Kick-off: tethered inspection vehicle for fish farms

Fish farms pay divers to look at nets, moorings and dead fish. We are a start-up that will sell them a tethered underwater observation vehicle (ROV) for that work. Three farms take the first units next season. After that we plan 40 a year.

Two people lower it by hand from a workboat. It may weigh 40 kg without ballast. Without its tether lead it must fit a crate of 1,000 x 650 x 400 mm inside.

It works in the sea down to 305 m and reaches 4 knots. It holds position and attitude in all six degrees of freedom while current and tether pull on it, and nets must not reach its propellers easily. The front camera tilts through 180 degrees, a second one looks astern, and together the lamps give at least 10,000 lm. It carries a tool that weighs 1 kg in water. The crew trims it for fresh or salt water on deck, without opening anything sealed.

The surface unit and the tether exist. They bring 400 V DC and 2,400 W. The lead ends in a right-angle bulkhead connector with a body 20 mm square, an M10 stud 16 mm long and a face seal. The tether's strain wires may pull astern with 600 N in all.

Farm crews must be able to change a thruster or a lamp on the boat in 10 minutes, with hand tools and the electronics sealed.

One vehicle may cost us 15,000 dollars to build, bought parts included. The maker is a job shop for machined and printed parts. We have 12,000 dollars in the first year for all dies, moulds and fixtures.

---

**What the sea and the boat ask**

At 305 m the water presses with 3.1 MPa. Full torque gives an estimated 115 N of thrust per propeller, the tether pulls with 600 N, and the vehicle gets bumped on pen collars and set down hard on deck. At 40 a year, a part used eight times is made 320 times. That suits machining and printing; a family of moulds would use up the tooling money.

**One dry hull with flat sides**

Separate bottles for power, control and cameras would need more seals and underwater cables. I use one 6061 tube, 460 mm long with a 110 mm bore, closed by two heads with acrylic domes.

A plain round tube is easy to buy, but each bracket would then need a clamp. An extruded section 124 mm wide has flat sides and shoulders that take screws directly, so its die is worth paying for. Apart from the screw holes, the tube's wall under pressure is thinnest at the seal seats, 5 mm. There the hoop stress is 3.1 x 61 / 5 = 38 MPa, against a yield near 240 MPa. A long tube of that wall buckles near 12 MPa. The dome sees 3.1 x 43 / (2 x 5) = 13 MPa; acrylic yields near 100 in compression. Two radial O-rings seal each head, and one face O-ring seals each dome.

**Eight equal thrusters**

Four level and two upright thrusters cannot command both pitch and roll. Three upright ones can, but the loss of one ends that control. With four, any three still give heave, pitch and roll. So four stand upright at x = ±219, y = ±185, and four lie level at the corners, 40 degrees from the long axis. All eight are built of the same parts except for the propeller's hand, right on four and left on four.

Ahead, the level four give at most 4 x 115 x cos 40° = 352 N at a standstill, and less in practice because two of them run in reverse and guards cover part of each duct. The blades have symmetrical sections for that reason.

**A motor that may get wet**

An air-filled motor needs a shaft seal that holds 3.1 MPa. On a 5.9 mm shaft that pressure alone pushes with 3.1 x 27.3 = 85 N, and the seal wears. I flood the motor instead: the stator is potted, and the shaft runs in two bushes of water-lubricated laminate. Their flanges take thrust on about 440 mm², so 115 N gives 0.26 MPa. A steel runner bears on one in forward thrust, a steel collar on the other in reverse.

The 92 mm propeller turns in a 94 mm throat. Four struts cross the inlet and carry the motor. The rim screws into the duct and clamps the struts' feet.

Struts alone would leave 31.5 mm between pod and rim, and slack twine or a finger would reach the blades. So three rings with ribs are printed in one piece with the struts, and a printed guard of the same kind closes the outlet. No gap is wider than 8 mm. For a slot of that width ISO 13857 asks for 20 mm to the danger; the blades stay 22 mm from the inlet's rings and 37 mm from the outlet's guard. Two set screws in the duct's wall hold this guard, so it comes off when twine has to be cleared. Rings and ribs cover about a fifth of the inlet and over a quarter of the outlet, which costs thrust.

**Thrusters that come off with two screws**

Each duct keeps an aluminium tongue whose cheeks straddle a fixed nose 26 mm wide. Two M5 screws and one wet-mate plug release the thruster. The tongue's own four screws pass through the duct's wall into a curved steel plate, because threads in 7 mm of ABS would strip first.

The upright thrusters' brackets screw to the hull's sides. The corner thrusters hang from 6 mm outriggers on the deck, which carry knocks to the end saddles.

**Floating level, trimmed by hand**

Foam sits high and weight low, so the vehicle rights itself. The floats are closed-cell PVC foam of 250 kg/m³, which gives about 0.77 kg of lift per litre in the sea. They are routed and painted; moulded floats would need four tools or more.

The upper floats are 36 mm thick. At 32 mm the reserve in fresh water would be 1.0 kg, and a 1 kg tool would use it up. The 4 mm add 1.14 litres of foam, and so 0.85 kg of lift there. I add no more, because the skids hold about 2.9 kg of weights in water, and the sea without a tool already asks for 2.8 kg.

Weights screwed under the frame would be hard to reach with the vehicle standing on deck. I put the ballast in the skids. Each is a flooded tube 704 mm long that holds a perforated strip, freed by one thumb screw. The crew draws the strip out, moves the steel weights along its 25 mm pitch and slides it home. Nine holes in each frame rail take tools.

**Power and heat in a closed tube**

Two 1,200 W converters turn 400 V into 48 V, one for each end of the vehicle. If they are 94 per cent efficient, they would draw about 2,550 W at their full 25 A each, more than the tether brings, so the controller keeps each end to 23 A. Four motors at their 9.5 A limit would draw 38 A, so it scales the throttles down together. The converters then shed about 140 W. Wedge locks press the tray into grooves of the hull, which pass this heat to the water.

**Tilting a camera inside a dome**

A servo on the tilt axis would reach 19 + 26 = 45 mm from the centre, and the dome is only 38 mm in radius inside. So the servo sits 30 mm behind the axis and drives the cradle through two equal gears. A cradle of about 40 g with its weight 10 mm off the axis needs 0.004 N m; the servo is rated at 0.2 N m.

**Where the money goes**

The tooling money goes into extrusion dies for hull, heads and skids. Struts, guards, nose cones and propellers are printed in PA12, which needs no mould and allows both hands of propeller. Ducts are turned from ABS. Deck, outriggers and frame rails are laser-cut. Band, bumpers and handle are routed from HDPE. Cameras, converters, speed controllers, servo, motors' stators and magnets, and connectors are bought.

**Cables, assembly and repair**

Each 4 mm motor cable is laid sideways into a slit in the thickest strut, so its plug can stay on. Inside, each head's leads end in three latching plugs. The head hangs on its studs, 80 mm off the tube, while these are pushed in.

Thrusters, lamps and heads are built first. The loaded tray slides into the tube, the heads close it and a vacuum test follows. Then come the undercarriage, the lamps and the deck with its floats, then the thrusters, and last the ballast strips. Six screws and four plugs free the deck again.

**Check against the brief**

The model still lacks the longer dome with its bars and its camera set forward, toughened or thicker lamp windows, thicker ballast weights, a stronger undercarriage and outriggers, and motors rated for 4 knots.

- Mass, 40 kg: to be weighed. The estimate is about 36.4 kg without ballast, which leaves 3.6 kg for all that the model still lacks. Two people take about 18 kg each at the handle's two slots; lowering is to be tried on a boat.
- Crate: met with both ballast strips home, 865 x 564 x 335 mm in 1,000 x 650 x 400: from tether bracket to bow thrusters, over the side bumpers, and up to the fin. That leaves 135 mm of length for the longer dome and its bars.
- 305 m: stresses in tube and dome are low as drawn; to be pressure-tested with the longer dome. The lamps' 5 mm windows see 1.24 x 3.1 x (10 / 5)² = 15 MPa, too much for plain glass in the long run, so they must be toughened or thicker. The foam's creep at 3.1 MPa has to be cleared with its maker.
- 4 knots: in doubt, and to be tested. Even without the duct guards it takes an estimated 1 N m per motor, which is peak torque, while 0.6 N m is rated. With them it may fall short. Expect bursts at best, until the motors are rated for 1 N m or more.
- Six degrees of freedom: met by the layout. Holding against current is to be tested, and all eight motors cannot run at peak together. The tether's full 600 N beats the 352 N ahead, so the thrusters must grow, or the client be asked what pull to hold.
- Nets: no easy way in as drawn, and to be tested in slack net before release. Both ends of each duct are guarded, with gaps of 8 mm at most. A loop of 3 mm twine, 6 mm thick when doubled, can still slip in, but has to sink 22 mm past the inlet's rings, or 37 mm past the outlet's guard, to meet a blade.
- Tilt: the travel of 180 degrees is met, but the view is not. At both ends the dome's ring cuts the picture near its middle. Before release the dome needs a longer skirt, with the camera set forward by as much; its length has to be worked out from the view wanted past the ring and the bow bumper, and its wall from the pressure, since at 5 mm a straight skirt sees 3.1 x 43 / 5 = 27 MPa, twice the dome's stress. The dome will then stand out past the bow thrusters, so bars must keep pen collars off it.
- Rear camera and light: met, with 8 x 1,500 = 12,000 lm, or about 11,000 past the windows, against 10,000.
- Tool and trim: the tool is met by estimate, trim in the sea is not shown; both to be tested in a tank. The reserve is 1.0 + 0.85 = 1.8 kg in fresh water and 2.8 kg in the sea, so a 1 kg tool in fresh water leaves 0.8 kg for ballast and for what the dome's bars and the stronger sections weigh in water. The duct guards weigh next to nothing there. In the sea the skids' 2.9 kg leave only 0.1 kg to spare, less than the estimate is good for, so thicker weights must be drawn.
- Supply: 400 V met, 2,400 W not shown. At 23 A each the converters draw 2 x 48 x 23 / 0.94 = 2,350 W, to be measured because the efficiency is assumed; below 92 per cent the 23 A must come down. The connector has its square seat and hole under the stern head.
- Tether pull: 600 N is 150 N of shear on each of the bracket's four M5 screws, with some tension on top because the eyes hang lower; to be proof-pulled.
- Ten-minute repair: two screws and one plug for a thruster or a lamp, and two lock nuts and a slit grommet more on each of the two lowest lamps; to be timed.
- 15,000 dollars, and 12,000 for tooling: not costed. Eight like thrusters, printed and routed parts and bought modules serve both, but quotes have to be added up before release.

Two weak spots, left to save mass, stay open. By estimate, a square hit on a corner thruster at 1 m/s bends its outrigger slightly, and a flat drop from more than about 90 mm bends the undercarriage. Both need stronger sections, within the mass left.

design.py (build123d, millimetres) builds the pieces and their assembly, and ends with product, the parts list, where each made piece names the folder of its shop programs. Its other words: bodies: what moves as one, the first standing still; joins: how the copies of a body hold; joints: a tree, each at 0 in the pose drawn; after: joints that move first; holds_by: the pair that keeps a setting, or hand, or load; stops: copies that meet at the end of a range; couples: gears, screws, belts and cables; cables: drawn only; order: each copy with the way it comes from, and how far; show: about six seconds of the product at work; comes_out: pulls right out; carries: the load of its use; yearly: how many are made in a year; spec: the ratings, loads, sizes and flows of such a product; drives: what moves each axis; tools: tool points with their payload; balances: it walks, flies, swims or balances. Part 1 of 4:

FILE: design.py
"""Eight-thruster observation ROV for fish farms. x to starboard, y to the bow, z up."""

import math
from functools import cache
from typing import NamedTuple

from build123d import *


# ---------------------------------------------------------------- screws and stock
PITCH = {2: 0.4, 2.5: 0.45, 3: 0.5, 4: 0.7, 5: 0.8, 6: 1, 10: 1.5, 12: 1, 112: 1.5}  # M12 and M112 are fine, the others coarse
CLEAR = {2: 2.4, 2.5: 2.9, 3: 3.4, 4: 4.5, 5: 5.5, 6: 6.6, 8: 9}
CAP_HEAD = {2: (3.8, 2, 1.5), 3: (5.5, 3, 2.5), 4: (7, 4, 3), 5: (8.5, 5, 4), 6: (10, 6, 5)}  # ISO 4762: across, high, key
BUTTON_HEAD = {2.5: (4.7, 1.4, 1.5), 3: (5.7, 1.65, 2), 4: (7.6, 2.2, 2.5), 5: (9.5, 2.75, 3), 6: (10.5, 3.3, 4)}  # ISO 7380
NUT_FLATS = {4: 7, 6: 10, 10: 16}
LEAD_IN, PILOT_HOLE = 0.5, 1.7
UP, DOWN, FORE, AFT, RIGHT, LEFT = (0, 0, 1), (0, 0, -1), (0, 1, 0), (0, -1, 0), (1, 0, 0), (-1, 0, 0)
SIDES = (-1, 1)
CORNERS = [(-1, -1), (1, -1), (-1, 1), (1, 1)]  # port stern, starboard stern, port bow, starboard bow

# ---------------------------------------------------------------- pressure hull (x across, y up, z along it)
HULL_Z = 166
HULL_W, HULL_H, HULL_CORNER, CROWN_R, CROWN_H, CROWN_W = 124, 100, 4, 62, 122, 80
TUBE_L, TUBE_BORE, SEAT_D, SEAT_L, SEAT_MOUTH, SEAT_LEAD = 460, 110, 112, 20, 113.8, 2.5
TRAY_T, TRAY_W, TRAY_DROP, TRAY_PLAY, TRAY_TAPER = 4, 104, 12, 0.25, (1, 8)
GROOVE_SPAN, GROOVE_LEAD = 106.5, 4  # the tray's grooves stay as extruded: 2.5 of play covers 1 on the span and the tube's bow
RIB_T, RIB_X, WEDGE, WEDGE_L = 3, 48, 6, 120  # the wedge locks open from 5.5 to 6.6
STUD_X, STUD_Y, STUD_HOLE, STUD_L, STUD_GRIP = 49, 40, 8, 167, 12.5
HEAD_L, HEAD_BORE, HEAD_WALL, HEAD_THROAT = 131, 102, 18, 76
SPIGOT_D, SPIGOT_L = 111.8, 18
SEAL_CORD, GROOVE_W, GROOVE_DEPTH = 2.5, 3.3, 2  # O-rings of 2.5 cord, squeezed a fifth
HULL_SEAL_D, HULL_GROOVES, DOME_SEAL_D = 108, (-12.5, -6), 86
PORT_D, PORT_NEAR, PORT_FAR, PORT_ROW, KEEL_PORT = 10, 20, 42, 22, 90  # M10 x 1.5 sockets
PORTS = {"near": (0, PORT_NEAR), "far": (0, PORT_FAR), "upper": (PORT_ROW, PORT_NEAR), "lower": (-PORT_ROW, PORT_FAR), "keel": (-PORT_ROW, PORT_NEAR)}
FITTING_AF, FITTING_HEX, FITTING_D, FITTING_H, FITTING_THREAD = 14, 5, 12, 12, 11
PORT_SEAT_D, PORT_SEAT, PORT_BEVEL = 18, 0.5, 0.3  # spot faces for the sockets' seals
KEEL_HOLE, KEEL_SEAT, KEEL_SEAT_W, KEEL_SEAT_R, KEEL_STUD, KEEL_NUT_H = 10.2, 1.5, 20.2, 3.5, 16, 5
KEEL_SEAL_D, SENSOR_AF = 11, 17  # the keel fittings lie on O-rings of the lamps' cord
BILGE_FLOOR, BILGE_W, BILGE_R, BILGE_Z, PROBE, PROBE_Z = 51.5, 20, 25, (66, 101), (12, 6, 2), 72
MATE_D, MATE_SLEEVE, MATE_L, MATE_BOOT_D = 15, 12, 24, 8  # wet-mate plugs
EARTH_R, EARTH_LUG_D, EARTH_LUG_T, EARTH_LUG_L, EARTH_NOTCH = 44, 8, 1, 7, 11
BLANK_DROP, BLANK_Z = 42, 122  # a screw fills a spare tapped hole for accessories, low on each side of a head
ANODE_L, ANODE_W, ANODE_T, ANODE_PITCH = 60, 20, 8, 40
DOME_R, DOME_T, DOME_SKIRT, DOME_FLANGE_D, DOME_FLANGE_T = 43, 5, 9, 98, 5
RING_T, RING_OPENING, RING_RECESS, RING_SCREW_R, RING_BEVEL = 12, 87, 98.6, 54.5, 1.5
NUT_H = 5.2
TRAY_L = TUBE_L - 2 * SPIGOT_L - 2 * TRAY_PLAY
TRAY_Z = HULL_Z - TRAY_DROP
DOME_Y = TUBE_L / 2 + HEAD_L + DOME_SKIRT

# ---------------------------------------------------------------- deck, floats and handle
DECK_Z, DECK_T = 236, 3
FLOAT_W, FLOAT_L, FLOAT_CORNER, FLOAT_EDGE = 269, 366, 70, 12  # half width, half length
NOTCH_X, NOTCH_R, MOUTH_R = 189, 80, 30
UPPER_T, SEAM_GAP, SEAM_R = 36, 4, 22
LOWER_T, LOWER_X, LOWER_Y, LOWER_R = 25, 69, 12, 16
SCALLOP_R, SCALLOP_END_R, SCALLOP_L, SCALLOP_AHEAD = 65, 51.5, 110, 32
PYLON_ROOM, KEY_ROOM, CABLE_SLOT_W, CABLE_SLOT_L = 2, 15, 12, 80
FLOAT_BOLTS = [(88, 66), (228, 48), (96, 322), (212, 284)]
FLOAT_SEAT_D, FLOAT_SEAT_DEPTH, FLOAT_INSERT_D, FLOAT_INSERT_L, FLOAT_SLEEVE_D, FLOAT_HOLE = 14, 6, 12, 16, 8, 8.3
HEAD_ROOM_D, HEAD_ROOM_DEPTH = 13, 10
TRIM_X, TRIM_W, TRIM_L, TRIM_T, TRIM_HOLE, TRIM_BEVEL = 145, 150, 112, 74, 18, (30, 22)  # four blocks that float the ballast and the tools
BAND_W, BAND_T, BAND_GAP, BAND_JOINT, BAND_PITCH = 8, 11, 0.5, 26, 52
BAND_LINE = (BAND_W + BAND_GAP) / 2
BUMPER_W, BUMPER_T, BUMPER_LIP, BUMPER_PLAY, BUMPER_L, BUMPER_TAIL = 13, 15, 2, 0.2, 118, 6
DECK_WINDOWS = [(0, 110, 116, 116), (154, 0, 104, 160), (138, 306, 52, 52), (46, 292, 52, 100)]  # x, y, wide, long
WINDOW_R = 12
HANDLE_T, HANDLE_L, HANDLE_H, HANDLE_EDGE = 20, 335, 86, 4  # half length, height over the deck
FIN_H, FIN_ROOT, FIN_RAKE, FIN_R, NOSE_START, NOSE_H = 97, 232, 8, 10, 180, 52
GRIP_FROM, GRIP_TO, GRIP_H, GRIP_R, LEG_PLAY = 85, 210, 68, 10, 0.4
HANDLE_SCREWS = (-305, -240, -35, 35, 240, 305)
DOWEL_D, DOWEL_H, DOWEL_SCREW_L = 10, 42, 50  # the cross dowel in the handle's middle leg
SADDLE_T, SADDLE_SCREW_X, SADDLE_RECESS, SADDLE_EAR, SADDLE_EAR_T, EAR_ROOM = 16, 48, 4, 88, 11, 4
SADDLE_Y, DECK_SCREW_X, HULL_SCREW_Y = (-200, 0, 200), 81, 34
CLINCH_D, CLINCH_H, CLINCH_HOLE, CLINCH_SHANK = 11, 4, 8.7, 0.9
OUTRIGGER_T, OUTRIGGER_PLAY = 6, 0.5
OUTRIGGER = [(96, 180, 10), (96, 214, 30), (221, 343, 12), (203, 360, 12), (163, 360, 14), (14, 204, 20)]  # x, y, radius
DECK_TOP = DECK_Z + DECK_T

# ---------------------------------------------------------------- thruster (z toward the inlet, x toward the pad)
VERTICAL_X, VERTICAL_Y, VERTICAL_Z = 219, 185, 246
LEVEL_X, LEVEL_Y, LEVEL_Z, VECTOR_ANGLE = 168, 379, 159, 40
DUCT_R, DUCT_L, OUTLET_R, THROAT_R, THROAT_Z = 60, 100, 50, 47, -42
DUCT_WAIST = (56, -58)
RIM_W, RIM_L, RIM_MOUTH_R, RIM_INNER_R, RIM_GAP, GLUE_GAP = 6, 16, 58, 52.5, 0.3, 0.1
RIM_BELL = [(55.2, -3.5), (53.6, -8)]
RIM_THREAD, RELIEF_L, RIM_RELIEF_D, DUCT_RELIEF_D, RIM_LOCK_ANGLE, RIM_LOCK_Z, RIM_LOCK_L = 112, 2.4, 110, 112.4, 30, -11, 4  # M112 x 1.5
POD_R, POD_FRONT, POD_BACK, POD_BORE = 21, -10, -28, 27
STRUT_CHORD, STRUT_T, CABLE_STRUT_T = 11.5, 4.5, 9
FOOT_D, FOOT_R, FOOT_END, FOOT_PLAY = 10, 50, -26, 0.15
GUARD_W, GUARD_RIBS, INLET_RINGS, INLET_GUARD_Z, INLET_GUARD_T = 1.6, 12, (28, 36, 44), -15, 6  # no gap is wider than 8
OUTLET_RINGS, OUTLET_GUARD_R, OUTLET_GUARD_T = (14, 22, 30, 38), 46, 4
GUARD_TAB, GUARD_TAB_R, GUARD_LOCK_Z, GUARD_LOCK_R, GUARD_LOCK_L, GUARD_LOCK_HOLE = (8, 3, 14), 46.4, -92, 50.5, 6, 3.2
CABLE_Z, CABLE_WAY, CABLE_SLIT, CABLE_R, MOTOR_CABLE = -20, 5.4, 3.6, 14.5, 4
PAD_R, PAD_SIZE, PAD_Z, PAD_PITCH, PAD_CORNER, PAD_PLAY = 54, 40, -48, 18, 5, 0.2
BACKING_T, BACKING_L, BACKING_ANGLE, BACKING_END_R = 4, 30, 34, 8
CONE_TIP, CONE_WAIST, CONE_SEAT, CONE_SCREW_R, CONE_SPIGOT = 25, (15.5, 7), -8, 16.5, 3
FLANGE_D, FLANGE_T, PILOT_D, PILOT_L, SHOULDER_D, SHOULDER_L = 41, 6, 26.7, 3, 16, 2
POST_D, POST_START, POST_END, BUSH_SEAT, LEAD_SLOT = 11.94, -24, -58, 8, 6
BUSH_D, BUSH_BORE, BUSH_L, THRUST_D, BUSH_FLANGE_T, RUNNER_T = 8.04, 6, 6, 26, 4, 2
WATER_WAYS, WATER_WAY, FEED_R, POD_FLUSH_D, POD_FLUSH_Z, ROTOR_FLUSH_R = 4, 1.5, 7.5, 5, -22, 13.5
STATOR_D, STATOR_BORE, STATOR_L = 34, 12, 20
MAGNET_D, MAGNET_BORE, MAGNET_L = 41, 35, 30
ROTOR_T, ROTOR_SPIGOT_D, ROTOR_SPIGOT_L, END_PLAY = 6, 34.94, 2, 0.1
SHAFT_D, SHAFT_L, SHAFT_SEAT_D, SHAFT_HOLE = 5.9, 52, 5.025, 5
CLIP_D, CLIP_GROOVE_D, CLIP_T, CLIP_GROOVE_W, SHAFT_TAIL, CLIP_ROOM_D, CLIP_ROOM_L = 9, 4, 0.7, 0.75, 2.5, 10.5, 3.5  # DIN 6799
COLLAR_D, COLLAR_L, COLLAR_SCREW_Z = 12, 9, 5.5
HUB_R, HUB_BORE, HUB_FRONT, TAIL_TIP, TAIL_WAIST, PROP_SCREW_R, PROP_SEAT = 22.3, 41.4, -36, -108, (15.5, -91), 11.5, 4
BLADES, BLADE_Z, BLADE_R, BLADE_PITCH, BLADE_EDGE = 4, -53, 46, 115, 0.9
BLADE_SECTIONS = [(16, 24, 4.4), (31, 37, 3), (47.5, 44, 1.8)]  # radius, chord, thickness
STATOR_Z = POD_BACK - FLANGE_T - SHOULDER_L
RUNNER_FACE = POST_END - BUSH_FLANGE_T - END_PLAY
ROTOR_FACE = RUNNER_FACE - RUNNER_T
ROTOR_BACK = ROTOR_FACE - ROTOR_SPIGOT_L - ROTOR_T
COLLAR_Z = POST_START + BUSH_FLANGE_T + END_PLAY
TONGUE_FOOT, TONGUE_PLAY, CLAMP_PITCH = 6.5, 0.1, 18
PYLON_L, PYLON_W, PYLON_H, PYLON_R = 44, 26, 14, 2
PYLON_BOLTS = [(0, 8), (-17, -8), (17, -8)]
TONGUE_H = DECK_Z - LEVEL_Z - PAD_R
ARM_SCREW_PITCH, ARM_UPPER_PITCH = 15, 40
ARM_W, ARM_CHORD, ARM_HEEL, ARM_R, ARM_NOSE_W, ARM_NOSE_L = 18, 6, 8, 5.5, 30, 16
ARM_T, ARM_FOOT_W, ARM_EDGE, ARM_PADS = 5, 52, 7, (18, 58)
ARM_REACH = VERTICAL_X - PAD_R - TONGUE_H + PYLON_H - HULL_W / 2
ARM_RISE = VERTICAL_Z + PAD_Z - (HULL_Z - HULL_SCREW_Y)

# ---------------------------------------------------------------- lamp (z along the beam)
LAMP_D, LAMP_L, LAMP_BACK, LAMP_BORE, LAMP_Y = 40, 36, 12, 20, 318
WINDOW_D, WINDOW_T, WINDOW_PLAY, LAMP_SEAL, LAMP_SEAL_D, LAMP_GROOVE_W, LAMP_GROOVE_DEPTH = 28, 5, 0.3, 1.5, 22, 2, 1.15
BEZEL_T, BEZEL_OPENING, BEZEL_BEVEL, BEZEL_SCREW_R, LAMP_SCREW_R, LAMP_CABLE = 4, 24, 1.5, 17, 13.5, 3.5
LAMP_STAND, LAMP_SHEET, LAMP_FOOT, LAMP_BRACKET_W, LAMP_FOOT_HOLE, LAMP_GLAND_HOLE = 25, 3, 26, 38, 19, 17
LAMP_X = HULL_W / 2 + LAMP_STAND

# ---------------------------------------------------------------- lower frame, skids and ballast rails
FRAME_T, FRAME_Z, FRAME_IN, FRAME_WEB, FRAME_OUT, FRAME_L = 3, 86, 40, 64, 150, 334
FRAME_WIDE_L, FRAME_END_X, FRAME_TAPER_L, FRAME_R = 262, 110, 300, 8
FRAME_SCREW_X, FRAME_SCREW_Y = 48, (-150, -90, -30, 30, 90, 150)
FRAME_WINDOWS, FRAME_WINDOW_X, FRAME_WINDOW, FRAME_KEY_HOLE = (-171, -57, 57, 171), 110, (86, 38), 10
FRAME_CABLE_X, FRAME_CABLE_HOLE = 110, 22
TOOL_HOLES, TOOL_PITCH = 9, 62
SKID_X, SKID_Z, SKID_L, SKID_D, SKID_BORE, SKID_FLATS, SKID_RIB_W, SKID_RIB_H = 140, 42, 704, 48, 40.4, 38, 16, 56
POST_Y, LEG_D = (-228, -114, 0, 114, 228), 16  # the middle place has a post on each skid; the others are the ends of cross ties
TIE_WEB, TIE_FLANGE, TIE_HOLE = 3, 2.5, 6
VENT_D, VENT_Y, GROOVE_MOUTH = 8, (-324, -171, -57, 57, 171, 324), 9
LEG_H = FRAME_Z - SKID_Z - SKID_RIB_H / 2
SHOE_L, SHOE_GAP, SHOE_W, SHOE_H, SHOE_BEVEL, SHOE_SCREW_Y, SHOE_SEAT_D, SHOE_SEAT = 228, 3, 32, 18, 7, 80, 10, 8
SHOE_Y = [k * (SHOE_L + SHOE_GAP) for k in (-1, 0, 1)]
SHOE_FLOOR = SKID_Z - SKID_RIB_H / 2
RAIL_T, RAIL_H, RAIL_L, RAIL_PLAY, RAIL_HOLE, RAIL_PITCH, RAIL_FIRST, RAIL_HOLES, RAIL_OUT = 3, 41, 660, 0.6, 10, 25, 47, 24, 275
RAIL_SMALL_HOLE, RAIL_SMALL_X, RAIL_SMALL_Y = 3, (72, 110), 15
RAIL_NOSE_L, RAIL_NOSE_H = 30, 32
TANG_H, TANG_L, TANG_PIN_X, TANG_PIN_Y, CAP_PIN_D, CAP_PIN_SWELL, CAP_PIN_L = 30, 15, 9, 12, 4, 4.1, 30
CAP_SPIGOT_D, CAP_SPIGOT_L, CAP_L, CAP_TIP_D, CAP_RECESS_D, CAP_RECESS_L, CAP_SLOT_W = 37.5, 20, 30, 38, 18, 14, 3.2
FLUTES, FLUTE_D, FLUTE_R = 6, 12, 27
NECK_GROOVE, NECK_GROOVE_D = (15, 16.5), 35.5
PLUG_L, PLUG_TIP_D, PLUG_BORE = 10, 40, 12
LOCK_Y, LOCK_L, LOCK_KNOB_D, LOCK_KNOB_L = 10, 25, 11, 8
DIMPLE_L, LOCK_HOME = 2.5, CAP_SPIGOT_D / 2 - 3  # at home the lock screw's tip stands in a dimple of the cap
WEIGHT_L, WEIGHT_H, WEIGHT_T, WEIGHT_R, WEIGHT_HOLES = 48, 28, 6, 4, (12, 16)

# ---------------------------------------------------------------- tether
YOKE_T, YOKE_W, YOKE_FRONT, YOKE_BACK, YOKE_R, YOKE_BAR, YOKE_CROSS = 8, 88, -268, -448, 18, 62, -334
YOKE_WINDOW, YOKE_WINDOW_R, YOKE_EDGE = (-436, -347), 6, 2
YOKE_SCREW_X, YOKE_SCREW_Y = 79, (280, 322)
BLOCK_W, BLOCK_L, BLOCK_H, BLOCK_R, BLOCK_POCKET, BLOCK_POCKET_DEPTH = 60, 68, 28, 3, (26, 32), 6
BLOCK_SCREW_X, BLOCK_SCREW_Y = 21, 22
BLOCK_Y = YOKE_BACK + BLOCK_L / 2
LEAD_Z, BULKHEAD_W, BULKHEAD_L, BULKHEAD_NOSE = 96, 20, 18.5, 22
BOOT_D, BOOT_END, BOOT_COLLAR_D, BOOT_COLLAR_L = 15, -486, 18, 18
BOOT_WAIST_D, BOOT_WAIST_L = 12, 6.4
SLEEVE_D, SLEEVE_L, LEAD_SAG, TETHER_PLUG_D, TETHER_PLUG_L, PIN_D, PIN_L, PIN_R = 10.5, 226, 2.4, 19, 46, 1.6, 10, 4.6
WRAP_PITCH, WRAP_GROOVE = 10, 0.8
WIRE_D, FERRULE_D, FERRULE_L, EYE_L, EYE_R = 1.6, 6, 18, 16, 5.5
LUG_X, LUG_Y, LUG_D, LUG_T, LUG_RING_R, LUG_RING_T, LUG_DROP, LUG_HANG = 12, -362, 12, 3, 7, 4, 10, 15
HOOK_L, HOOK_W, HOOK_WIRE, HOOK_AT, HOOK_TURN = 44, 22, 4, (-356, -313), -54

# ---------------------------------------------------------------- cameras (head's frame, about the dome's centre)
CAMERA_SIZE, CAMERA_BACK, CAMERA_FRONT, CAMERA_SCREW, BARREL_D, BARREL_L, LENS_D, LENS_L, FOCUS = 24, -6, 4, 9, 16, 10, 12, 12, 1
CRADLE_T, CRADLE_IN, CRADLE_OUT, CRADLE_H, CAMERA_CABLE, CAMERA_CABLE_HOLE = 3, 13, 19, 24, 1.5, 9
CHEEK_FRONT, CHEEK_R, CHEEK_GAP, CHEEK_BOSS = 7, 5, 1, (23, 10)
FORK_T, FORK_D, FORK_OPENING, FORK_IN, FORK_OUT, FORK_ARM, FORK_SCREW_R, FORK_SCREW_ANGLE = 4, 96, 56, 28, 32, 12, 44, 25
GEAR_MODULE, GEAR_TEETH, GEAR_T, GEAR_BACKLASH, GEAR_SCREW_R, STUB_D, STUB_L = 1, 30, 4, 0.15, 9, 5, 18
BOSS_D, CRADLE_PLAY, STUB_PLAY, SPLINE_D, SPLINE_ROOT, SPLINE_TEETH, SPLINE_GRIP = 10, 0.3, 0.2, 4.9, 4.4, 25, 0.08
SERVO_W, SERVO_L, SERVO_H, SERVO_TOP, SERVO_OFFSET, SERVO_EAR_X, SERVO_EAR_T, SERVO_EAR_PITCH, SERVO_WALL = 12, 23, 26, 16, 5.5, 9, 2, 28, 6
HORN_SCREW_L, HORN_FLANGE, HORN_THREAD, SPLINE_L, HORN_WAY, BRIDGE = 6, 7, 7, 3.8, 7.5, (18, 16, 10)
GEAR_SPAN = GEAR_MODULE * GEAR_TEETH
FORK_Z = -(HEAD_WALL + DOME_SKIRT)

# ---------------------------------------------------------------- electronics on the tray
BOARD_T, BOARD_W, BOARD_R, BOARD_HOLE_X, STANDOFF_H, STANDOFF_AF, STANDOFF_STUD = 1.6, 92, 3, 41, 11, 5.5, 4
DRIVE_L, DRIVE_Y, DRIVE_HOLE_Y = 100, 150, (-45, -10)
CONTROL_L, CONTROL_HOLE_Y = 124, 57
ESC_W, ESC_L, ESC_Y, ESC_X = 20, 48, 172, (-34.5, -11.5, 11.5, 34.5)
ESC_PINS = ((3, 2), (9.5, 2), (15, 1))  # place along the board and hole: plus, minus, throttle
OUTLET_X = {"upper": 36, "keel": 23, "lower": 10}
BRAKE_W, BRAKE_L, BRAKE_H, BRAKE_EAR, BRAKE_EAR_T, BRAKE_Y = 74, 30, 6, 8, 2, 122
BRAKE_LEAD_X, BRAKE_PLUG = 24, (37, -35)
BRICK_W, BRICK_L, BRICK_H, BRICK_Y, BRICK_HOLES = 61, 117, 13, 147, (25.4, 53.3)  # full brick
MODEM_W, MODEM_L, MODEM_H, MODEM_HOLES = 60, 80, 13, (25, 35)
COMPUTER_W, COMPUTER_L, COMPUTER_H, COMPUTER_HOLES, COMPUTER_RISE = 56, 65, 14, (24.5, 29), 20
FAN_W, FAN_H, FAN_BORE, FAN_HUB, FAN_BLADES, FAN_BLADE_T = 30, 7, 28, 14, 7, 0.8  # the computer's 3007 fan
TRAY_SLOT, TRAY_SLOT_Y, TRAY_EARTH, DRYER = (50, 16), 73, (0, 210), (13, 50, 10)
DRYER_X = -39
FEED_X, FEED_H, LINK_X, LINK_Y, CONTROL_PLUG_Y = (-16, -8.5), 8, 22, -45, 56
SERVO_PLUG_X, DEPTH_PLUG_X, SOCKET_PLUG_X, COMPUTER_PLUG, LEAK_PLUG = 0, -18, (-2, 13, 28), (39, 6), (-39, 6)
PANEL_T, PANEL_W, PANEL_H, PANEL_Y, PANEL_FOOT, PANEL_R, PANEL_SCREW = 2, 72, 42, 240, 18, 4, (30, 13)
SOCKETS = {"Drive": (0, 14, 54, 12), "Signal": (-10, 32, 40, 9), "Supply": (23, 32, 12, 12)}  # across and up the panel, wide, high
SOCKET_BACK, SOCKET_FRONT, SOCKET_WALL, SOCKET_PLAY, PLUG_BACK, BARB, LATCH_W = 14, 10, 1, 0.1, 20, 0.6, 5
TRAY_TOP = TRAY_Z + TRAY_T
BOARD_Z = TRAY_TOP + STANDOFF_H
BOARD_TOP = BOARD_Z + BOARD_T


# ================================================================ helpers
class Drilling(NamedTuple):
    """A drilled hole; a tapped one is d across to its depth, and a blind one has its core hole two pitches deeper."""

    at: tuple
    along: tuple
    d: float
    depth: float
    tap: bool = False
    through: bool = True
    countersink: float = 0

    @property
    def core_depth(self):
        return self.depth + 2 * PITCH[self.d] if self.tap and not self.through else self.depth


def blind_tap(at, along, d, grip):
    """The tapped hole for a screw that goes grip deep."""
    return Drilling(at, along, d, round(grip + 1.6 * PITCH[d], 1), True, False)


def facing(at, way):
    return Location(Plane(origin=at, z_dir=way))


def drilled(holes):
    """What these holes take away."""
    cuts = []
    for hole in holes:
        r = hole.d / 2
        mouth = [(hole.countersink / 2, -1), (hole.countersink / 2, 0), (r, hole.countersink / 2 - r)] if hole.countersink else [(r, -1)]
        side = [(0, -1), *mouth, (r, hole.depth)]
        if hole.tap and not hole.through:
            r -= PITCH[hole.d] / 2
            side += [(r, hole.depth), (r, hole.core_depth)]
        side.append((0, hole.core_depth + (0 if hole.through else 0.6 * r)))
        cuts.append(facing(hole.at, hole.along) * Solid.revolve(half_section(*side), 360, Axis.Z))
    return cuts


def outline(*corners):
    """A face through corners (x, y), or (x, y, radius) where rounded."""
    face = Face(Wire.make_polygon([c[:2] for c in corners]))
    for corner in (c for c in corners if len(c) > 2):
        face = face.fillet_2d(corner[2], [face.vertices().sort_by_distance(corner[:2])[0]])
    return face if face.normal_at().Z > 0 else -face


def half_section(*corners):
    """The half section (radius, z) of a round piece."""
    return Plane.XZ * outline(*corners)


def polar(radius, angle, x=0, y=0):
    return x + radius * math.cos(math.radians(angle)), y + radius * math.sin(math.radians(angle))


def four(x, y):
    return [(sx * x, sy * y) for sx, sy in CORNERS]


def point(place, *at):
    return tuple((place * Pos(*at)).position)


def heading(place, way):
    return tuple(Plane(place).from_local_coords(Vector(way)) - place.position)


BASE = (Align.CENTER, Align.CENTER, Align.MIN)
TOP = (Align.CENTER, Align.CENTER, Align.MAX)


# ================================================================ standard parts
@cache
def make_screw(d, length, button=False, flange=0):
    across, high, key = (BUTTON_HEAD if button else CAP_HEAD)[d]
    r, tip = (flange or across) / 2, 0.12 * d
    head = [(r, 0.15 * high), (0.44 * across, 0.45 * high), (0.33 * across, 0.78 * high), (0.62 * key, high)] if button else [(r, 0.9 * high), (r - 0.1 * high, high)]
    with BuildPart() as screw:
        revolve(half_section((0, -length), (d / 2 - tip, -length), (d / 2, tip - length), (d / 2, 0), (r, 0), *head, (0, high)), Axis.Z)
        with BuildSketch(Plane.XY.offset(high)):
            RegularPolygon(key / 2, 6, major_radius=False)
        extrude(amount=-0.55 * high, mode=Mode.SUBTRACT)
    return screw.part


@cache
def make_tapping_screw(length):
    """2.2 across, with a pan head; it cuts its own thread in a pilot hole."""
    with BuildPart() as screw:
        revolve(half_section((0, -length), (0.2, -length), (1.1, 1.8 - length), (1.1, 0), (2.1, 0), (2.1, 1.1), (1.4, 1.8), (0, 1.8)), Axis.Z)
        with Locations((0, 0, 1.8), Pos(Z=1.8) * Rot(Z=90)):
            Box(2, 0.4, 0.8, align=TOP, mode=Mode.SUBTRACT)
    return screw.part


@cache
def make_pin(d, length, stud=False):
    """A dowel, or a stud that hangs from z = 0."""
    with BuildPart() as pin:
        Cylinder(d / 2, length, align=TOP if stud else BASE)
        chamfer(pin.edges().filter_by(GeomType.CIRCLE), 0.1 * d)
    return pin.part


@cache
def make_set_screw(d, length):
    with BuildPart() as screw:
        Cylinder(d / 2, length, align=TOP)
        chamfer(screw.edges().sort_by(Axis.Z)[0], 0.12 * d)
        with BuildSketch():
            RegularPolygon(d / 4, 6, major_radius=False)
        extrude(amount=-0.39 * length, mode=Mode.SUBTRACT)
    return screw.part


@cache
def make_nut(d, high, crown=0, shut=False):
    """Plain, with a nylon crown, or with a dome."""
    with BuildPart() as nut:
        with BuildSketch():
            RegularPolygon(NUT_FLATS[d] / 2, 6, major_radius=False)
        extrude(amount=high)
        if crown:
            Cylinder(0.47 * NUT_FLATS[d], crown, align=BASE)
        if shut:
            fillet(nut.edges().sort_by(Axis.Z)[-1], 0.46 * NUT_FLATS[d])
        Cylinder(d / 2, 1.2 * d if shut else max(high, crown), align=BASE, mode=Mode.SUBTRACT)
    return nut.part


def make_clinch_nut():
    with BuildPart() as nut:
        Cylinder(CLINCH_D / 2, CLINCH_H, align=BASE)
        Cylinder(CLINCH_HOLE / 2, CLINCH_SHANK, align=TOP)
        Hole(3)
    return nut.part


def make_cross_dowel():
    """Slotted at both ends, to turn its M6 thread toward the screw."""
    with BuildPart() as dowel:
        Cylinder(DOWEL_D / 2, HANDLE_T, rotation=(0, 90, 0))
        chamfer(dowel.edges().filter_by(GeomType.CIRCLE), LEAD_IN)
        Hole(3)
        with GridLocations(HANDLE_T, 0, 2, 1):
            Box(3, 1.2, DOWEL_D, mode=Mode.SUBTRACT)
    return dowel.part


def make_grooved_pin():
    """Three grooves raise the metal beside them."""
    with BuildPart() as pin:
        add(make_pin(CAP_PIN_SWELL, CAP_PIN_L))
        with PolarLocations(CAP_PIN_SWELL / 2, 3):
            Box(0.6, 0.6, CAP_PIN_L, rotation=(0, 0, 45), align=BASE, mode=Mode.SUBTRACT)
    return pin.part


def make_shaft_clip():
    with BuildPart() as clip:
        with BuildSketch():
            Circle(CLIP_D / 2)
            Circle(CLIP_GROOVE_D / 2, mode=Mode.SUBTRACT)
            Rectangle(CLIP_D, 0.8 * CLIP_GROOVE_D, align=(Align.MIN, Align.CENTER), mode=Mode.SUBTRACT)
        extrude(amount=CLIP_T)
    return clip.part


@cache
def make_o_ring(bore, cord):
    with BuildPart() as ring:
        Torus((bore + cord) / 2, cord / 2)
    return ring.part


@cache
def make_sleeve(d, bore, length):
    with BuildPart() as sleeve:
        Cylinder(d / 2, length, align=TOP)
        Cylinder(bore / 2, length, align=TOP, mode=Mode.SUBTRACT)
    return sleeve.part


@cache
def make_standoff(high):
    with BuildPart() as standoff:
        with BuildSketch():
            RegularPolygon(STANDOFF_AF / 2, 6, major_radius=False)
        extrude(amount=high)
        Cylinder(1.5, STANDOFF_STUD, align=TOP)
        with Locations((0, 0, high)):
            Cylinder(1.5, 7, align=TOP, mode=Mode.SUBTRACT)
    return standoff.part


@cache
def make_fitting(nose_d=FITTING_D, nose=FITTING_H, bore=0, stud=FITTING_THREAD, flats=FITTING_AF):
    """A fitting with an M10 thread and its own face seal: cable penetrator, socket, vent plug or sensor."""
    with BuildPart() as fitting:
        with BuildSketch():
            RegularPolygon(flats / 2, 6, major_radius=False)
        extrude(amount=FITTING_HEX)
        Cylinder(nose_d / 2, nose, align=BASE)
        Cylinder(PORT_D / 2, stud, align=TOP)
        chamfer([fitting.edges().sort_by(Axis.Z)[k] for k in (0, -1)], 1)
        if bore:
            Hole(bore / 2)
    return fitting.part


def keel_groove():
    with BuildSketch() as groove:
        Circle(KEEL_SEAL_D / 2 + LAMP_GROOVE_W)
        Circle(KEEL_SEAL_D / 2, mode=Mode.SUBTRACT)
    return groove.sketch


def make_depth_sensor():
    with BuildPart() as sensor:
        add(make_fitting(11, 9, stud=KEEL_STUD, flats=SENSOR_AF))
        extrude(keel_groove(), LAMP_GROOVE_DEPTH, mode=Mode.SUBTRACT)
    return sensor.part


def make_wet_plug():
    """Its knurled sleeve turns alone and screws onto a hull socket; the lead leaves straight on, however the socket's key stands. Drawn as one piece"""
    r, cup = MATE_D / 2, FITTING_H - FITTING_HEX
    with BuildPart() as plug:
        revolve(half_section((0, cup), (FITTING_D / 2, cup), (FITTING_D / 2, 0), (r, 0), (r, MATE_SLEEVE), (r - 2, MATE_SLEEVE + 1), (MATE_BOOT_D / 2, MATE_L), (0, MATE_L)), Axis.Z)
        with PolarLocations(r, 12):
            Cylinder(0.5, MATE_SLEEVE + 1, align=BASE, mode=Mode.SUBTRACT)
    return plug.part


def make_leak_probe():
    with BuildPart() as probe:
        Box(*PROBE, align=BASE)
    return probe.part


def make_earth_lug():
    """A ring terminal with a toothed face, its barrel bent up."""
    with BuildPart() as lug:
        with BuildSketch():
            Circle(EARTH_LUG_D / 2)
            Rectangle(EARTH_LUG_L + 2, 4.4, align=(Align.MIN, Align.CENTER))
            Circle(CLEAR[4] / 2, mode=Mode.SUBTRACT)
        extrude(amount=EARTH_LUG_T)
        with Locations((EARTH_LUG_L, 0)):
            Cylinder(1.8, EARTH_LUG_L, align=BASE)
    return lug.part


# ================================================================ pressure hull
STUDS = four(STUD_X, STUD_Y)
RING_SCREWS = [polar(RING_SCREW_R, 30 + 60 * k) for k in range(6)]
FORK_SCREWS = [polar(FORK_SCREW_R, FORK_SCREW_ANGLE + turn) for turn in (0, 180)]
ARM_SCREWS = [*((k * ARM_SCREW_PITCH, 0) for k in (-1, 0, 1)), *((s * ARM_UPPER_PITCH / 2, 2 * HULL_SCREW_Y) for s in SIDES)]  # along the hull, and up from the lower row
LAMP_FOOT_Z = LAMP_Y - LAMP_FOOT_HOLE - TUBE_L / 2
TUBE_HOLES = [
    *(blind_tap((x, y, s * TUBE_L / 2), (0, 0, -s), 6, STUD_GRIP) for x, y in STUDS for s in SIDES),
    *(blind_tap((s * SADDLE_SCREW_X, HULL_H / 2, z), AFT, 5, 9) for s in SIDES for z in SADDLE_Y),
    *(blind_tap((s * HULL_W / 2, rise - HULL_SCREW_Y, e * VERTICAL_Y + z), (-s, 0, 0), 5, 9) for s, e in CORNERS for z, rise in ARM_SCREWS),
    *(blind_tap((s * HULL_W / 2, -HULL_SCREW_Y, e * ANODE_PITCH / 2), (-s, 0, 0), 5, 8) for s, e in CORNERS),
    *(blind_tap((s * FRAME_SCREW_X, -HULL_H / 2, z), FORE, 5, 9) for s in SIDES for z in FRAME_SCREW_Y),
]
PORT_HOLES = [Drilling((s * (HULL_W / 2 - PORT_SEAT), y, z), (-s, 0, 0), PORT_D, 20, True, countersink=PORT_D + 2 * PORT_BEVEL) for s in SIDES for y, z in PORTS.values()]
KEEL_BORE = Drilling((0, KEEL_SEAT - CROWN_H / 2, KEEL_PORT), FORE, KEEL_HOLE, 10, countersink=KEEL_HOLE + 2 * PORT_BEVEL)
SPARE_HOLES = [blind_tap((s * HULL_W / 2, -BLANK_DROP, BLANK_Z), (-s, 0, 0), 4, 5) for s in SIDES]
HEAD_HOLES = [
    *SPARE_HOLES,
    *(blind_tap((s * HULL_W / 2, k * PORT_ROW / 2, LAMP_FOOT_Z), (-s, 0, 0), 4, 5) for s in SIDES for k in (-3, -1, 1, 3)),
    *(blind_tap((x, y, HEAD_L - HEAD_WALL), UP, 3, 6) for x, y in FORK_SCREWS),
    blind_tap((0, EARTH_R, HEAD_L - HEAD_WALL), UP, 4, 7),
]
HEAD_FACE_HOLES = [blind_tap((x, y, HEAD_L), DOWN, 4, 8) for x, y in RING_SCREWS]


@cache
def hull_section():
    with BuildSketch() as section:
        Circle(CROWN_R)
        Rectangle(CROWN_W, CROWN_H, mode=Mode.INTERSECT)
        RectangleRounded(HULL_W, HULL_H, HULL_CORNER)
        fillet([v for v in section.vertices() if abs(abs(v.Y) - HULL_H / 2) < 0.01 and abs(v.X) < CROWN_W / 2], HULL_CORNER + 2)
    return section.sketch


@cache
def tube_section():
    """Flat sides for the brackets; wedge locks press the tray onto the floors of two grooves, which take its heat to the water."""
    groove = TRAY_T + WEDGE
    with BuildSketch() as bore:
        Circle(TUBE_BORE / 2)
        with Locations([(s * (RIB_X + 10), groove / 2 - TRAY_DROP) for s in SIDES]):
            Rectangle(20, groove + 2 * RIB_T, mode=Mode.SUBTRACT)
        with Locations((0, groove / 2 - TRAY_DROP)):
            Rectangle(GROOVE_SPAN, groove)
    return hull_section() - bore.sketch


def tube_seat(s):
    """The seal seat at one end, and the cone behind it that leads the tray into its grooves."""
    mouth, r = TUBE_L / 2, SEAT_D / 2
    return [(SEAT_MOUTH / 2, s * mouth), (r, s * (mouth - SEAT_LEAD)), (r, s * (mouth - SEAT_L)), (r - GROOVE_LEAD, s * (mouth - SEAT_L - GROOVE_LEAD))]


def make_hull_tube():
    with BuildPart() as tube:
        extrude(tube_section(), TUBE_L / 2, both=True)
        for seat in map(tube_seat, SIDES):
            revolve(half_section((0, seat[0][1]), *seat, (0, seat[-1][1])), Axis.Z, mode=Mode.SUBTRACT)
        add(drilled(TUBE_HOLES), mode=Mode.SUBTRACT)
    return tube.part


def keel_seat():
    """Takes the keel fitting's face seal, and points the square body of the tether's bulkhead aft."""
    with BuildSketch(Plane.XZ.offset(CROWN_H / 2)) as seat:
        with Locations((0, KEEL_PORT)):
            RectangleRounded(KEEL_SEAT_W, KEEL_SEAT_W, KEEL_SEAT_R)
    return seat.sketch


def make_hull_head():
    """Each port has a machined seat. A flat in the floor, the head's lowest place, takes the keel fitting's nut and the leak probe."""
    r = SPIGOT_D / 2
    with BuildPart() as head:
        extrude(hull_section(), HEAD_L)
        revolve(half_section((0, 0), (r, 0), (r, 1 - SPIGOT_L), (r - 1, -SPIGOT_L), (0, -SPIGOT_L)), Axis.Z)
        for z in HULL_GROOVES:
            with BuildSketch(Plane.XY.offset(z)):
                Circle(r + 1)
                Circle(HULL_SEAL_D / 2, mode=Mode.SUBTRACT)
            extrude(amount=GROOVE_W / 2, both=True, mode=Mode.SUBTRACT)
        with Locations((0, 0, HEAD_L - HEAD_WALL)):
            Cylinder(HEAD_BORE / 2, 2 * HEAD_L, align=TOP, mode=Mode.SUBTRACT)
        Hole(HEAD_THROAT / 2)
        with BuildSketch(Plane.XY.offset(HEAD_L)):
            Circle(DOME_SEAL_D / 2 + GROOVE_W)
            Circle(DOME_SEAL_D / 2, mode=Mode.SUBTRACT)
        extrude(amount=-GROOVE_DEPTH, mode=Mode.SUBTRACT)
        with Locations(STUDS):
            Hole(STUD_HOLE / 2)
        with Locations([facing(hole.at, hole.along) for hole in PORT_HOLES]):
            Cylinder(PORT_SEAT_D / 2, PORT_SEAT, align=TOP, mode=Mode.SUBTRACT)
        extrude(keel_seat(), -KEEL_SEAT, mode=Mode.SUBTRACT)
        with BuildSketch(Plane.XY.offset(BILGE_Z[0])):
            with Locations((0, BILGE_R - BILGE_FLOOR)):
                SlotCenterToCenter(BILGE_W, 2 * BILGE_R)
        extrude(amount=BILGE_Z[1] - BILGE_Z[0], mode=Mode.SUBTRACT)
        add(drilled([*PORT_HOLES, KEEL_BORE, *HEAD_HOLES, *HEAD_FACE_HOLES]), mode=Mode.SUBTRACT)
    return head.part


def make_dome():
    with BuildPart() as dome:
        with BuildSketch(Plane.XZ):
            with BuildLine():
                Polyline((DOME_R - DOME_T, 0), (DOME_R - DOME_T, -DOME_SKIRT), (DOME_FLANGE_D / 2, -DOME_SKIRT), (DOME_FLANGE_D / 2, DOME_FLANGE_T - DOME_SKIRT), (DOME_R, DOME_FLANGE_T - DOME_SKIRT), (DOME_R, 0))
                CenterArc((0, 0), DOME_R, 0, 90)
                CenterArc((0, 0), DOME_R - DOME_T, 0, 90)
                Line((0, DOME_R), (0, DOME_R - DOME_T))
            make_face()
        revolve(axis=Axis.Z)
    return dome.part


def make_dome_ring():
    with BuildPart() as ring:
        extrude(hull_section(), RING_T)
        Hole(RING_OPENING / 2)
        chamfer(ring.faces().sort_by(Axis.Z)[-1].inner_wires()[0].edges(), RING_BEVEL)
        Cylinder(RING_RECESS / 2, DOME_FLANGE_T, align=BASE, mode=Mode.SUBTRACT)
        with Locations(RING_SCREWS):
            Hole(CLEAR[4] / 2)
        with Locations(STUDS):
            Hole(CLEAR[6] / 2)
    return ring.part


def make_anode():
    with BuildPart() as anode:
        with BuildSketch():
            SlotOverall(ANODE_L, ANODE_W, rotation=90)
            with GridLocations(0, ANODE_PITCH, 1, 2):
                Circle(CLEAR[5] / 2, mode=Mode.SUBTRACT)
        extrude(amount=ANODE_T)
    return anode.part


SADDLE_TOP = DECK_Z - HULL_Z
SADDLE_SEAT = SADDLE_TOP - SADDLE_RECESS
SADDLE_HOLES = [
    *(Drilling((s * SADDLE_SCREW_X, SADDLE_SEAT, SADDLE_T / 2), AFT, CLEAR[5], SADDLE_SEAT - HULL_H / 2) for s in SIDES),
    *(Drilling((s * DECK_SCREW_X, SADDLE_TOP, SADDLE_T / 2), AFT, CLEAR[6], SADDLE_EAR_T) for s in SIDES),
]


@cache
def saddle_section():
    """Screwed flat on the hull's shoulders, so that the extrusion's width does not matter; the deck lies on its two ears."""
    side, under, seat = HULL_W / 2, SADDLE_TOP - SADDLE_EAR_T, HULL_H / 2
    half = [(side - 5, SADDLE_SEAT, 8), (side + 1, SADDLE_TOP), (SADDLE_EAR, SADDLE_TOP, 2), (SADDLE_EAR, under, 2), (side + 5, under, 8), (side - HULL_CORNER, seat),
            (CROWN_W / 2 + 2, seat), (CROWN_W / 4 + 4, CROWN_H / 2 + 1, 20)]
    return outline(*half, *[(-x, *rest) for x, *rest in reversed(half)])


def make_saddle():
    with BuildPart() as saddle:
        extrude(saddle_section(), SADDLE_T)
        add(drilled(SADDLE_HOLES), mode=Mode.SUBTRACT)
    return saddle.part


# ================================================================ deck, floats and handle
def level_thruster(sx, sy):
    inlet = Vector(*polar(1, 90 + VECTOR_ANGLE))
    return Location(Plane((sx * LEVEL_X, sy * LEVEL_Y, LEVEL_Z), x_dir=UP, z_dir=(sx * inlet.X, sy * inlet.Y, 0)))


def vertical_thruster(sx, sy):
    return Location(Plane((sx * VERTICAL_X, sy * VERTICAL_Y, VERTICAL_Z), x_dir=(-sx, 0, 0), z_dir=UP))


def mirrored(points):
    """The points with their images in both centre lines."""
    return list(dict.fromkeys((sx * x + 0, sy * y + 0) for x, y in points for sx, sy in CORNERS))


PAD_HOLES = [(y, PAD_Z + z) for y, z in four(PAD_PITCH / 2, PAD_PITCH / 2)]
PAD = Pos(PAD_R, 0, PAD_Z) * Rot(Y=90)
TONGUES = [
    *(level_thruster(sx, sy) * PAD * Rot(Z=90 * (1 - sx * sy)) for sx, sy in CORNERS),  # z up, y outboard
    *(vertical_thruster(sx, sy) * PAD * Rot(Z=90) for sx, sy in CORNERS),  # z inboard, y up
]
PYLONS = [place * Pos(Z=TONGUE_H - PYLON_H) for place in TONGUES[:4]]
PYLON_SCREWS = [point(place, x, y, 0)[:2] for place in PYLONS for x, y in PYLON_BOLTS]
DECK_SCREWS = [(s * DECK_SCREW_X, y) for y in SADDLE_Y for s in SIDES]
DECK_NUTS = [(x, y) for x, y in DECK_SCREWS if y == 0]
FLOAT_SCREWS = [(sx * x, sy * y) for sx, sy in CORNERS for x, y in FLOAT_BOLTS]
CORNER_CENTRE = (FLOAT_W - FLOAT_CORNER, FLOAT_L - FLOAT_CORNER)
BUMPER_SCREWS = mirrored([
    *((k * BAND_PITCH, FLOAT_L + BAND_LINE) for k in (0, 1)),
    *((FLOAT_W + BAND_LINE, k * BAND_PITCH) for k in (0, 1)),
    *(polar(FLOAT_CORNER + BAND_LINE, a, *CORNER_CENTRE) for a in (0, 45, 90)),
])
BAND_SCREWS = mirrored([
    *((k * BAND_PITCH, FLOAT_L + BAND_LINE) for k in (2, 3)),
    *(polar(MOUTH_R + BAND_LINE, -s * 55, FLOAT_W - MOUTH_R, VERTICAL_Y + s * (NOTCH_R + MOUTH_R)) for s in SIDES),
    *(polar(NOTCH_R - BAND_LINE, a, NOTCH_X, VERTICAL_Y) for a in (100, 153, 207, 260)),
])
DECK_HOLES = [*(Drilling((x, y, DECK_T), DOWN, 3, DECK_T, True) for x, y in BUMPER_SCREWS + BAND_SCREWS), *(Drilling((x, y, DECK_T), DOWN, CLINCH_HOLE, DECK_T) for x, y in DECK_NUTS)]
OUTRIGGER_HOLES = [
    *(Drilling((x, y, OUTRIGGER_T), DOWN, CLEAR[5], OUTRIGGER_T) for x, y in PYLON_SCREWS if y > 0),
    *(Drilling((x, y, OUTRIGGER_T), DOWN, 6, OUTRIGGER_T, True) for x, y in DECK_SCREWS if y > 0),
]
HANDLE_HOLES = [
    *(blind_tap((y, 0, HANDLE_T / 2), FORE, 6, 27) for y in HANDLE_SCREWS),
    Drilling((0, 0, HANDLE_T / 2), FORE, CLEAR[6], DOWEL_SCREW_L, through=False),
    Drilling((0, DOWEL_H, HANDLE_T), DOWN, DOWEL_D + GLUE_GAP, HANDLE_T),
]


@cache
def plan(grow=0):
    """The float seen from above, with a notch for each vertical thruster."""
    with BuildSketch() as shape:
        RectangleRounded(2 * (FLOAT_W + grow), 2 * (FLOAT_L + grow), FLOAT_CORNER + grow)
        with Locations(four(NOTCH_X + NOTCH_R, VERTICAL_Y)):
            SlotCenterToCenter(2 * NOTCH_R, 2 * (NOTCH_R - grow), mode=Mode.SUBTRACT)
        fillet([v for v in shape.vertices() if abs(v.X) > FLOAT_W + grow - 0.01 and abs(v.Y) < CORNER_CENTRE[1] - 0.01], MOUTH_R + grow)
    return shape.sketch


@cache
def deck_blank():
    with BuildSketch() as blank:
        add(plan(BAND_W))
        for x, y, wide, long in DECK_WINDOWS:
            with Locations(mirrored([(x, y)])):
                RectangleRounded(wide, long, WINDOW_R, mode=Mode.SUBTRACT)
        for d, places in ((5, PYLON_SCREWS + FLOAT_SCREWS), (6, [(0, y) for y in (0, *HANDLE_SCREWS)] + [(x, y) for x, y in DECK_SCREWS if y])):
            with Locations(places):
                Circle(CLEAR[d] / 2, mode=Mode.SUBTRACT)
    return blank.sketch


def make_deck():
    with BuildPart() as deck:
        extrude(deck_blank(), DECK_T)
        add(drilled(DECK_HOLES), mode=Mode.SUBTRACT)
    return deck.part


@cache
def outrigger_blank():
    return outline(*OUTRIGGER, *[(-x, y, r) for x, y, r in reversed(OUTRIGGER)])

def make_outrigger():
    """Lies on the deck, under the float, and takes thrust and knocks from two corner thrusters' pylons to the end saddle."""
    with BuildPart() as outrigger:
        extrude(outrigger_blank(), OUTRIGGER_T)
        add(drilled(OUTRIGGER_HOLES), mode=Mode.SUBTRACT)
    return outrigger.part


def outrigger_room():
    with BuildSketch() as room:
        add(outrigger_blank())
        offset(amount=OUTRIGGER_PLAY)
    return room.sketch


@cache
def band_section():
    """Half the band; its joints lie under the side bumpers."""
    far, right, left = 2 * FLOAT_L, BAND_JOINT + BAND_GAP, BAND_GAP - BAND_JOINT
    with BuildSketch() as band:
        add(plan(BAND_W))
        add(plan(BAND_GAP), mode=Mode.SUBTRACT)
        add(outline((far, right), (far, far), (-far, far), (-far, left), (0, left), (0, right)), mode=Mode.INTERSECT)
    return band.sketch


BAND_HOLES = [(x, y) for x, y in BUMPER_SCREWS + BAND_SCREWS if y > math.copysign(BAND_JOINT, x)]


def make_edge_band():
    with BuildPart() as band:
        extrude(band_section(), BAND_T)
        with Locations(BAND_HOLES):
            Hole(CLEAR[3] / 2)
    return band.part


def corner_strip(inner, outer, longer=0):
    """The strip between two distances from the float's corner."""
    a, b, tail = FLOAT_CORNER + inner, FLOAT_CORNER + outer, BUMPER_TAIL + longer
    return outline((a, -tail), (b, -tail), (b, b, b), (-tail, b), (-tail, a), (a, a, a))


def straight_strip(inner, outer, longer=0):
    half = BUMPER_L / 2 + longer
    return outline((-half, inner), (half, inner), (half, outer), (-half, outer))


CORNER_BUMPER_HOLES = [polar(FLOAT_CORNER + BAND_LINE, a) for a in (0, 45, 90)]
SIDE_BUMPER_HOLES = [(k * BAND_PITCH, BAND_LINE) for k in (-1, 0, 1)]


def bumper(strip, holes):
    """A lip that lies on the band, and a skirt that hangs outside it."""
    with BuildPart() as guard:
        extrude(strip(BAND_GAP, BUMPER_W), BUMPER_LIP)
        extrude(strip(BAND_W + BUMPER_PLAY, BUMPER_W), BUMPER_LIP - BUMPER_T)
        with Locations(holes):
            Hole(CLEAR[3] / 2)
    return guard.part


def make_corner_bumper():
    return bumper(corner_strip, CORNER_BUMPER_HOLES)


def make_side_bumper():
    return bumper(straight_strip, SIDE_BUMPER_HOLES)


@cache
def upper_section():
    with BuildSketch() as half:
        add(plan())
        with Locations((0, SEAM_GAP / 2)):
            Rectangle(4 * FLOAT_W, 2 * FLOAT_L, align=(Align.CENTER, Align.MIN), mode=Mode.INTERSECT)
        fillet(half.vertices().group_by(Axis.Y)[0], SEAM_R)
    return half.sketch


LEG_SLOTS = [(-GRIP_FROM, GRIP_FROM), (GRIP_TO, HANDLE_L)]
UPPER_INSERTS = [(x, y) for x, y in FLOAT_SCREWS if y > 0]
UPPER_HEAD_ROOMS = [(x, y) for x, y in PYLON_SCREWS + DECK_SCREWS if y >= 0]


def leg_slot(start, end):
    x, r = HANDLE_T / 2 + LEG_PLAY, HANDLE_EDGE + LEG_PLAY
    return outline((-x, start - LEG_PLAY, r), (x, start - LEG_PLAY, r), (x, end + LEG_PLAY, r), (-x, end + LEG_PLAY, r))


def make_upper_float():
    with BuildPart() as block:
        extrude(upper_section(), UPPER_T)
        fillet(block.edges().group_by(Axis.Z)[-1], FLOAT_EDGE)
        for leg in LEG_SLOTS:
            extrude(leg_slot(*leg), UPPER_T, mode=Mode.SUBTRACT)
        with Locations(UPPER_INSERTS):
            Cylinder(FLOAT_INSERT_D / 2 + GLUE_GAP, FLOAT_INSERT_L, align=BASE, mode=Mode.SUBTRACT)
        extrude(outrigger_room(), OUTRIGGER_T + OUTRIGGER_PLAY, mode=Mode.SUBTRACT)
        with Locations(UPPER_HEAD_ROOMS):
            Cylinder(HEAD_ROOM_D / 2, HEAD_ROOM_DEPTH, align=BASE, mode=Mode.SUBTRACT)
    return block.part


@cache
def lower_section():
    with BuildSketch() as quarter:
        add(plan())
        with Locations((LOWER_X, LOWER_Y)):
            Rectangle(FLOAT_L, FLOAT_L, align=Align.MIN, mode=Mode.INTERSECT)
        fillet([v for v in quarter.vertices() if v.X < LOWER_X + 0.01 or v.Y < LOWER_Y + 0.01], LOWER_R)
    return quarter.sketch


def pylon_notch():
    """Room in the lower float for the pylon, open outboard for the key, and the slot that lets the motor's cable down."""
    half, a, b = PAD_SIZE / 2 + PYLON_ROOM, -CABLE_Z + CABLE_SLOT_W / 2, -CABLE_Z - CABLE_SLOT_W / 2
    back, key, out = PYLON_L / 2 + PYLON_ROOM - PAD_Z, KEY_ROOM - PAD_Z, 3 * half
    shape = outline((-SCALLOP_AHEAD, out), (key, out), (key, half), (back, half, 5.5), (back, -half, 5.5), (a, -half), (a, -CABLE_SLOT_L, 5.5), (b, -CABLE_SLOT_L, 5.5), (b, -half), (-SCALLOP_AHEAD, -half))
    return Pos(LEVEL_X, LEVEL_Y) * Rot(Z=VECTOR_ANGLE - 90) * shape


def ear_notch():
    """Room in the lower float for the end saddle's ear."""
    x, y, half, r = SADDLE_EAR + EAR_ROOM, SADDLE_Y[-1], SADDLE_T / 2 + EAR_ROOM, 5.5
    return outline((LOWER_X - 2 * r, y - half), (x, y - half, r), (x, y + half, r), (LOWER_X - 2 * r, y + half))


SCALLOP_SLOPE = (SCALLOP_R - SCALLOP_END_R) / SCALLOP_L


@cache
def make_lower_float_right():
    """Its top is z = 0. A conical scallop lets the corner thruster's duct nestle in it."""
    mouth = SCALLOP_R + SCALLOP_AHEAD * SCALLOP_SLOPE
    with BuildPart() as block:
        extrude(lower_section(), -LOWER_T)
        fillet(block.edges().group_by(Axis.Z)[0], FLOAT_EDGE)
        with Locations(Pos(Z=-DECK_Z) * level_thruster(1, 1) * Pos(Z=-SCALLOP_L) * Rot(Z=180)):
            Cone(SCALLOP_END_R, mouth, SCALLOP_L + SCALLOP_AHEAD, align=BASE, mode=Mode.SUBTRACT)
        for notch in (pylon_notch(), ear_notch()):
            extrude(notch, 2 * LOWER_T, both=True, mode=Mode.SUBTRACT)
        with Locations([facing((x, y, -LOWER_T), DOWN) for x, y in FLOAT_BOLTS]):
            CounterBoreHole(FLOAT_HOLE / 2, FLOAT_SEAT_D / 2, FLOAT_SEAT_DEPTH)
    return block.part


def make_lower_float_left():
    return mirror(make_lower_float_right(), Plane.YZ)


TRIM_KEY_WAY = (FLOAT_BOLTS[0][0] - TRIM_X, 0)


@cache
def trim_section():
    with BuildSketch() as section:
        RectangleRounded(TRIM_W, TRIM_L, LOWER_R)
    return section.sketch


TRIM_SLOPE = [(TRIM_W / 2 - TRIM_BEVEL[0], -TRIM_T), (TRIM_W / 2, TRIM_BEVEL[1] - TRIM_T)]


def make_trim_float():
    """Its top is z = 0, and is bonded under a lower float; a hole lets the key reach that float's screw. Its outer edge is bevelled."""
    with BuildPart() as block:
        extrude(trim_section(), -TRIM_T)
        fillet(block.edges().group_by(Axis.Z)[0], FLOAT_EDGE)
        extrude(half_section(*TRIM_SLOPE, (TRIM_W / 2, -TRIM_T)), TRIM_L, both=True, mode=Mode.SUBTRACT)
        with Locations(TRIM_KEY_WAY):
            Hole(TRIM_HOLE / 2)
    return block.part


@cache
def handle_section(below=0):
    """From the side, bow to the right: three legs, two hand slots, a fin at the stern."""
    with BuildSketch() as side:
        with BuildLine():
            Polyline((NOSE_START, HANDLE_H), (-FIN_ROOT, HANDLE_H), (FIN_RAKE - HANDLE_L, FIN_H), (-HANDLE_L, NOSE_H), (-HANDLE_L, -below), (HANDLE_L, -below), (HANDLE_L, NOSE_H - 4))
            TangentArc((NOSE_START, HANDLE_H), (HANDLE_L, NOSE_H - 4), tangent=(1, 0))
        make_face()
        for corner, radius in (((-FIN_ROOT, HANDLE_H), 6 * FIN_R), ((FIN_RAKE - HANDLE_L, FIN_H), FIN_R), ((-HANDLE_L, NOSE_H), 6 * FIN_R), ((HANDLE_L, NOSE_H), FIN_R)):
            fillet(side.vertices().sort_by_distance(corner)[0], radius)
        with Locations([(s * (GRIP_FROM + GRIP_TO) / 2, 0) for s in SIDES]):
            RectangleRounded(GRIP_TO - GRIP_FROM, 2 * GRIP_H, GRIP_R, mode=Mode.SUBTRACT)
    return side.sketch


def make_handle():
    with BuildPart() as handle:
        extrude(handle_section(), HANDLE_T, dir=UP)
        fillet([e for k in (0, -1) for e in handle.edges().group_by(Axis.Z)[k] if e.center().Y > 0.01], HANDLE_EDGE)
        add(drilled(HANDLE_HOLES), mode=Mode.SUBTRACT)
    return handle.part


def make_float_insert():
    with BuildPart() as insert:
        Cylinder(FLOAT_INSERT_D / 2, FLOAT_INSERT_L, align=BASE)
        Cylinder(2.5, FLOAT_INSERT_L - 1, align=BASE, mode=Mode.SUBTRACT)
    return insert.part


# ================================================================ thruster
CONE_SCREWS = [(0, s * CONE_SCREW_R) for s in SIDES]
PROP_SCREWS = [(0, s * PROP_SCREW_R) for s in SIDES]
BASE_HOLES = [Drilling((x, y, POD_BACK), DOWN, 3, FLANGE_T, True) for x, y in CONE_SCREWS]
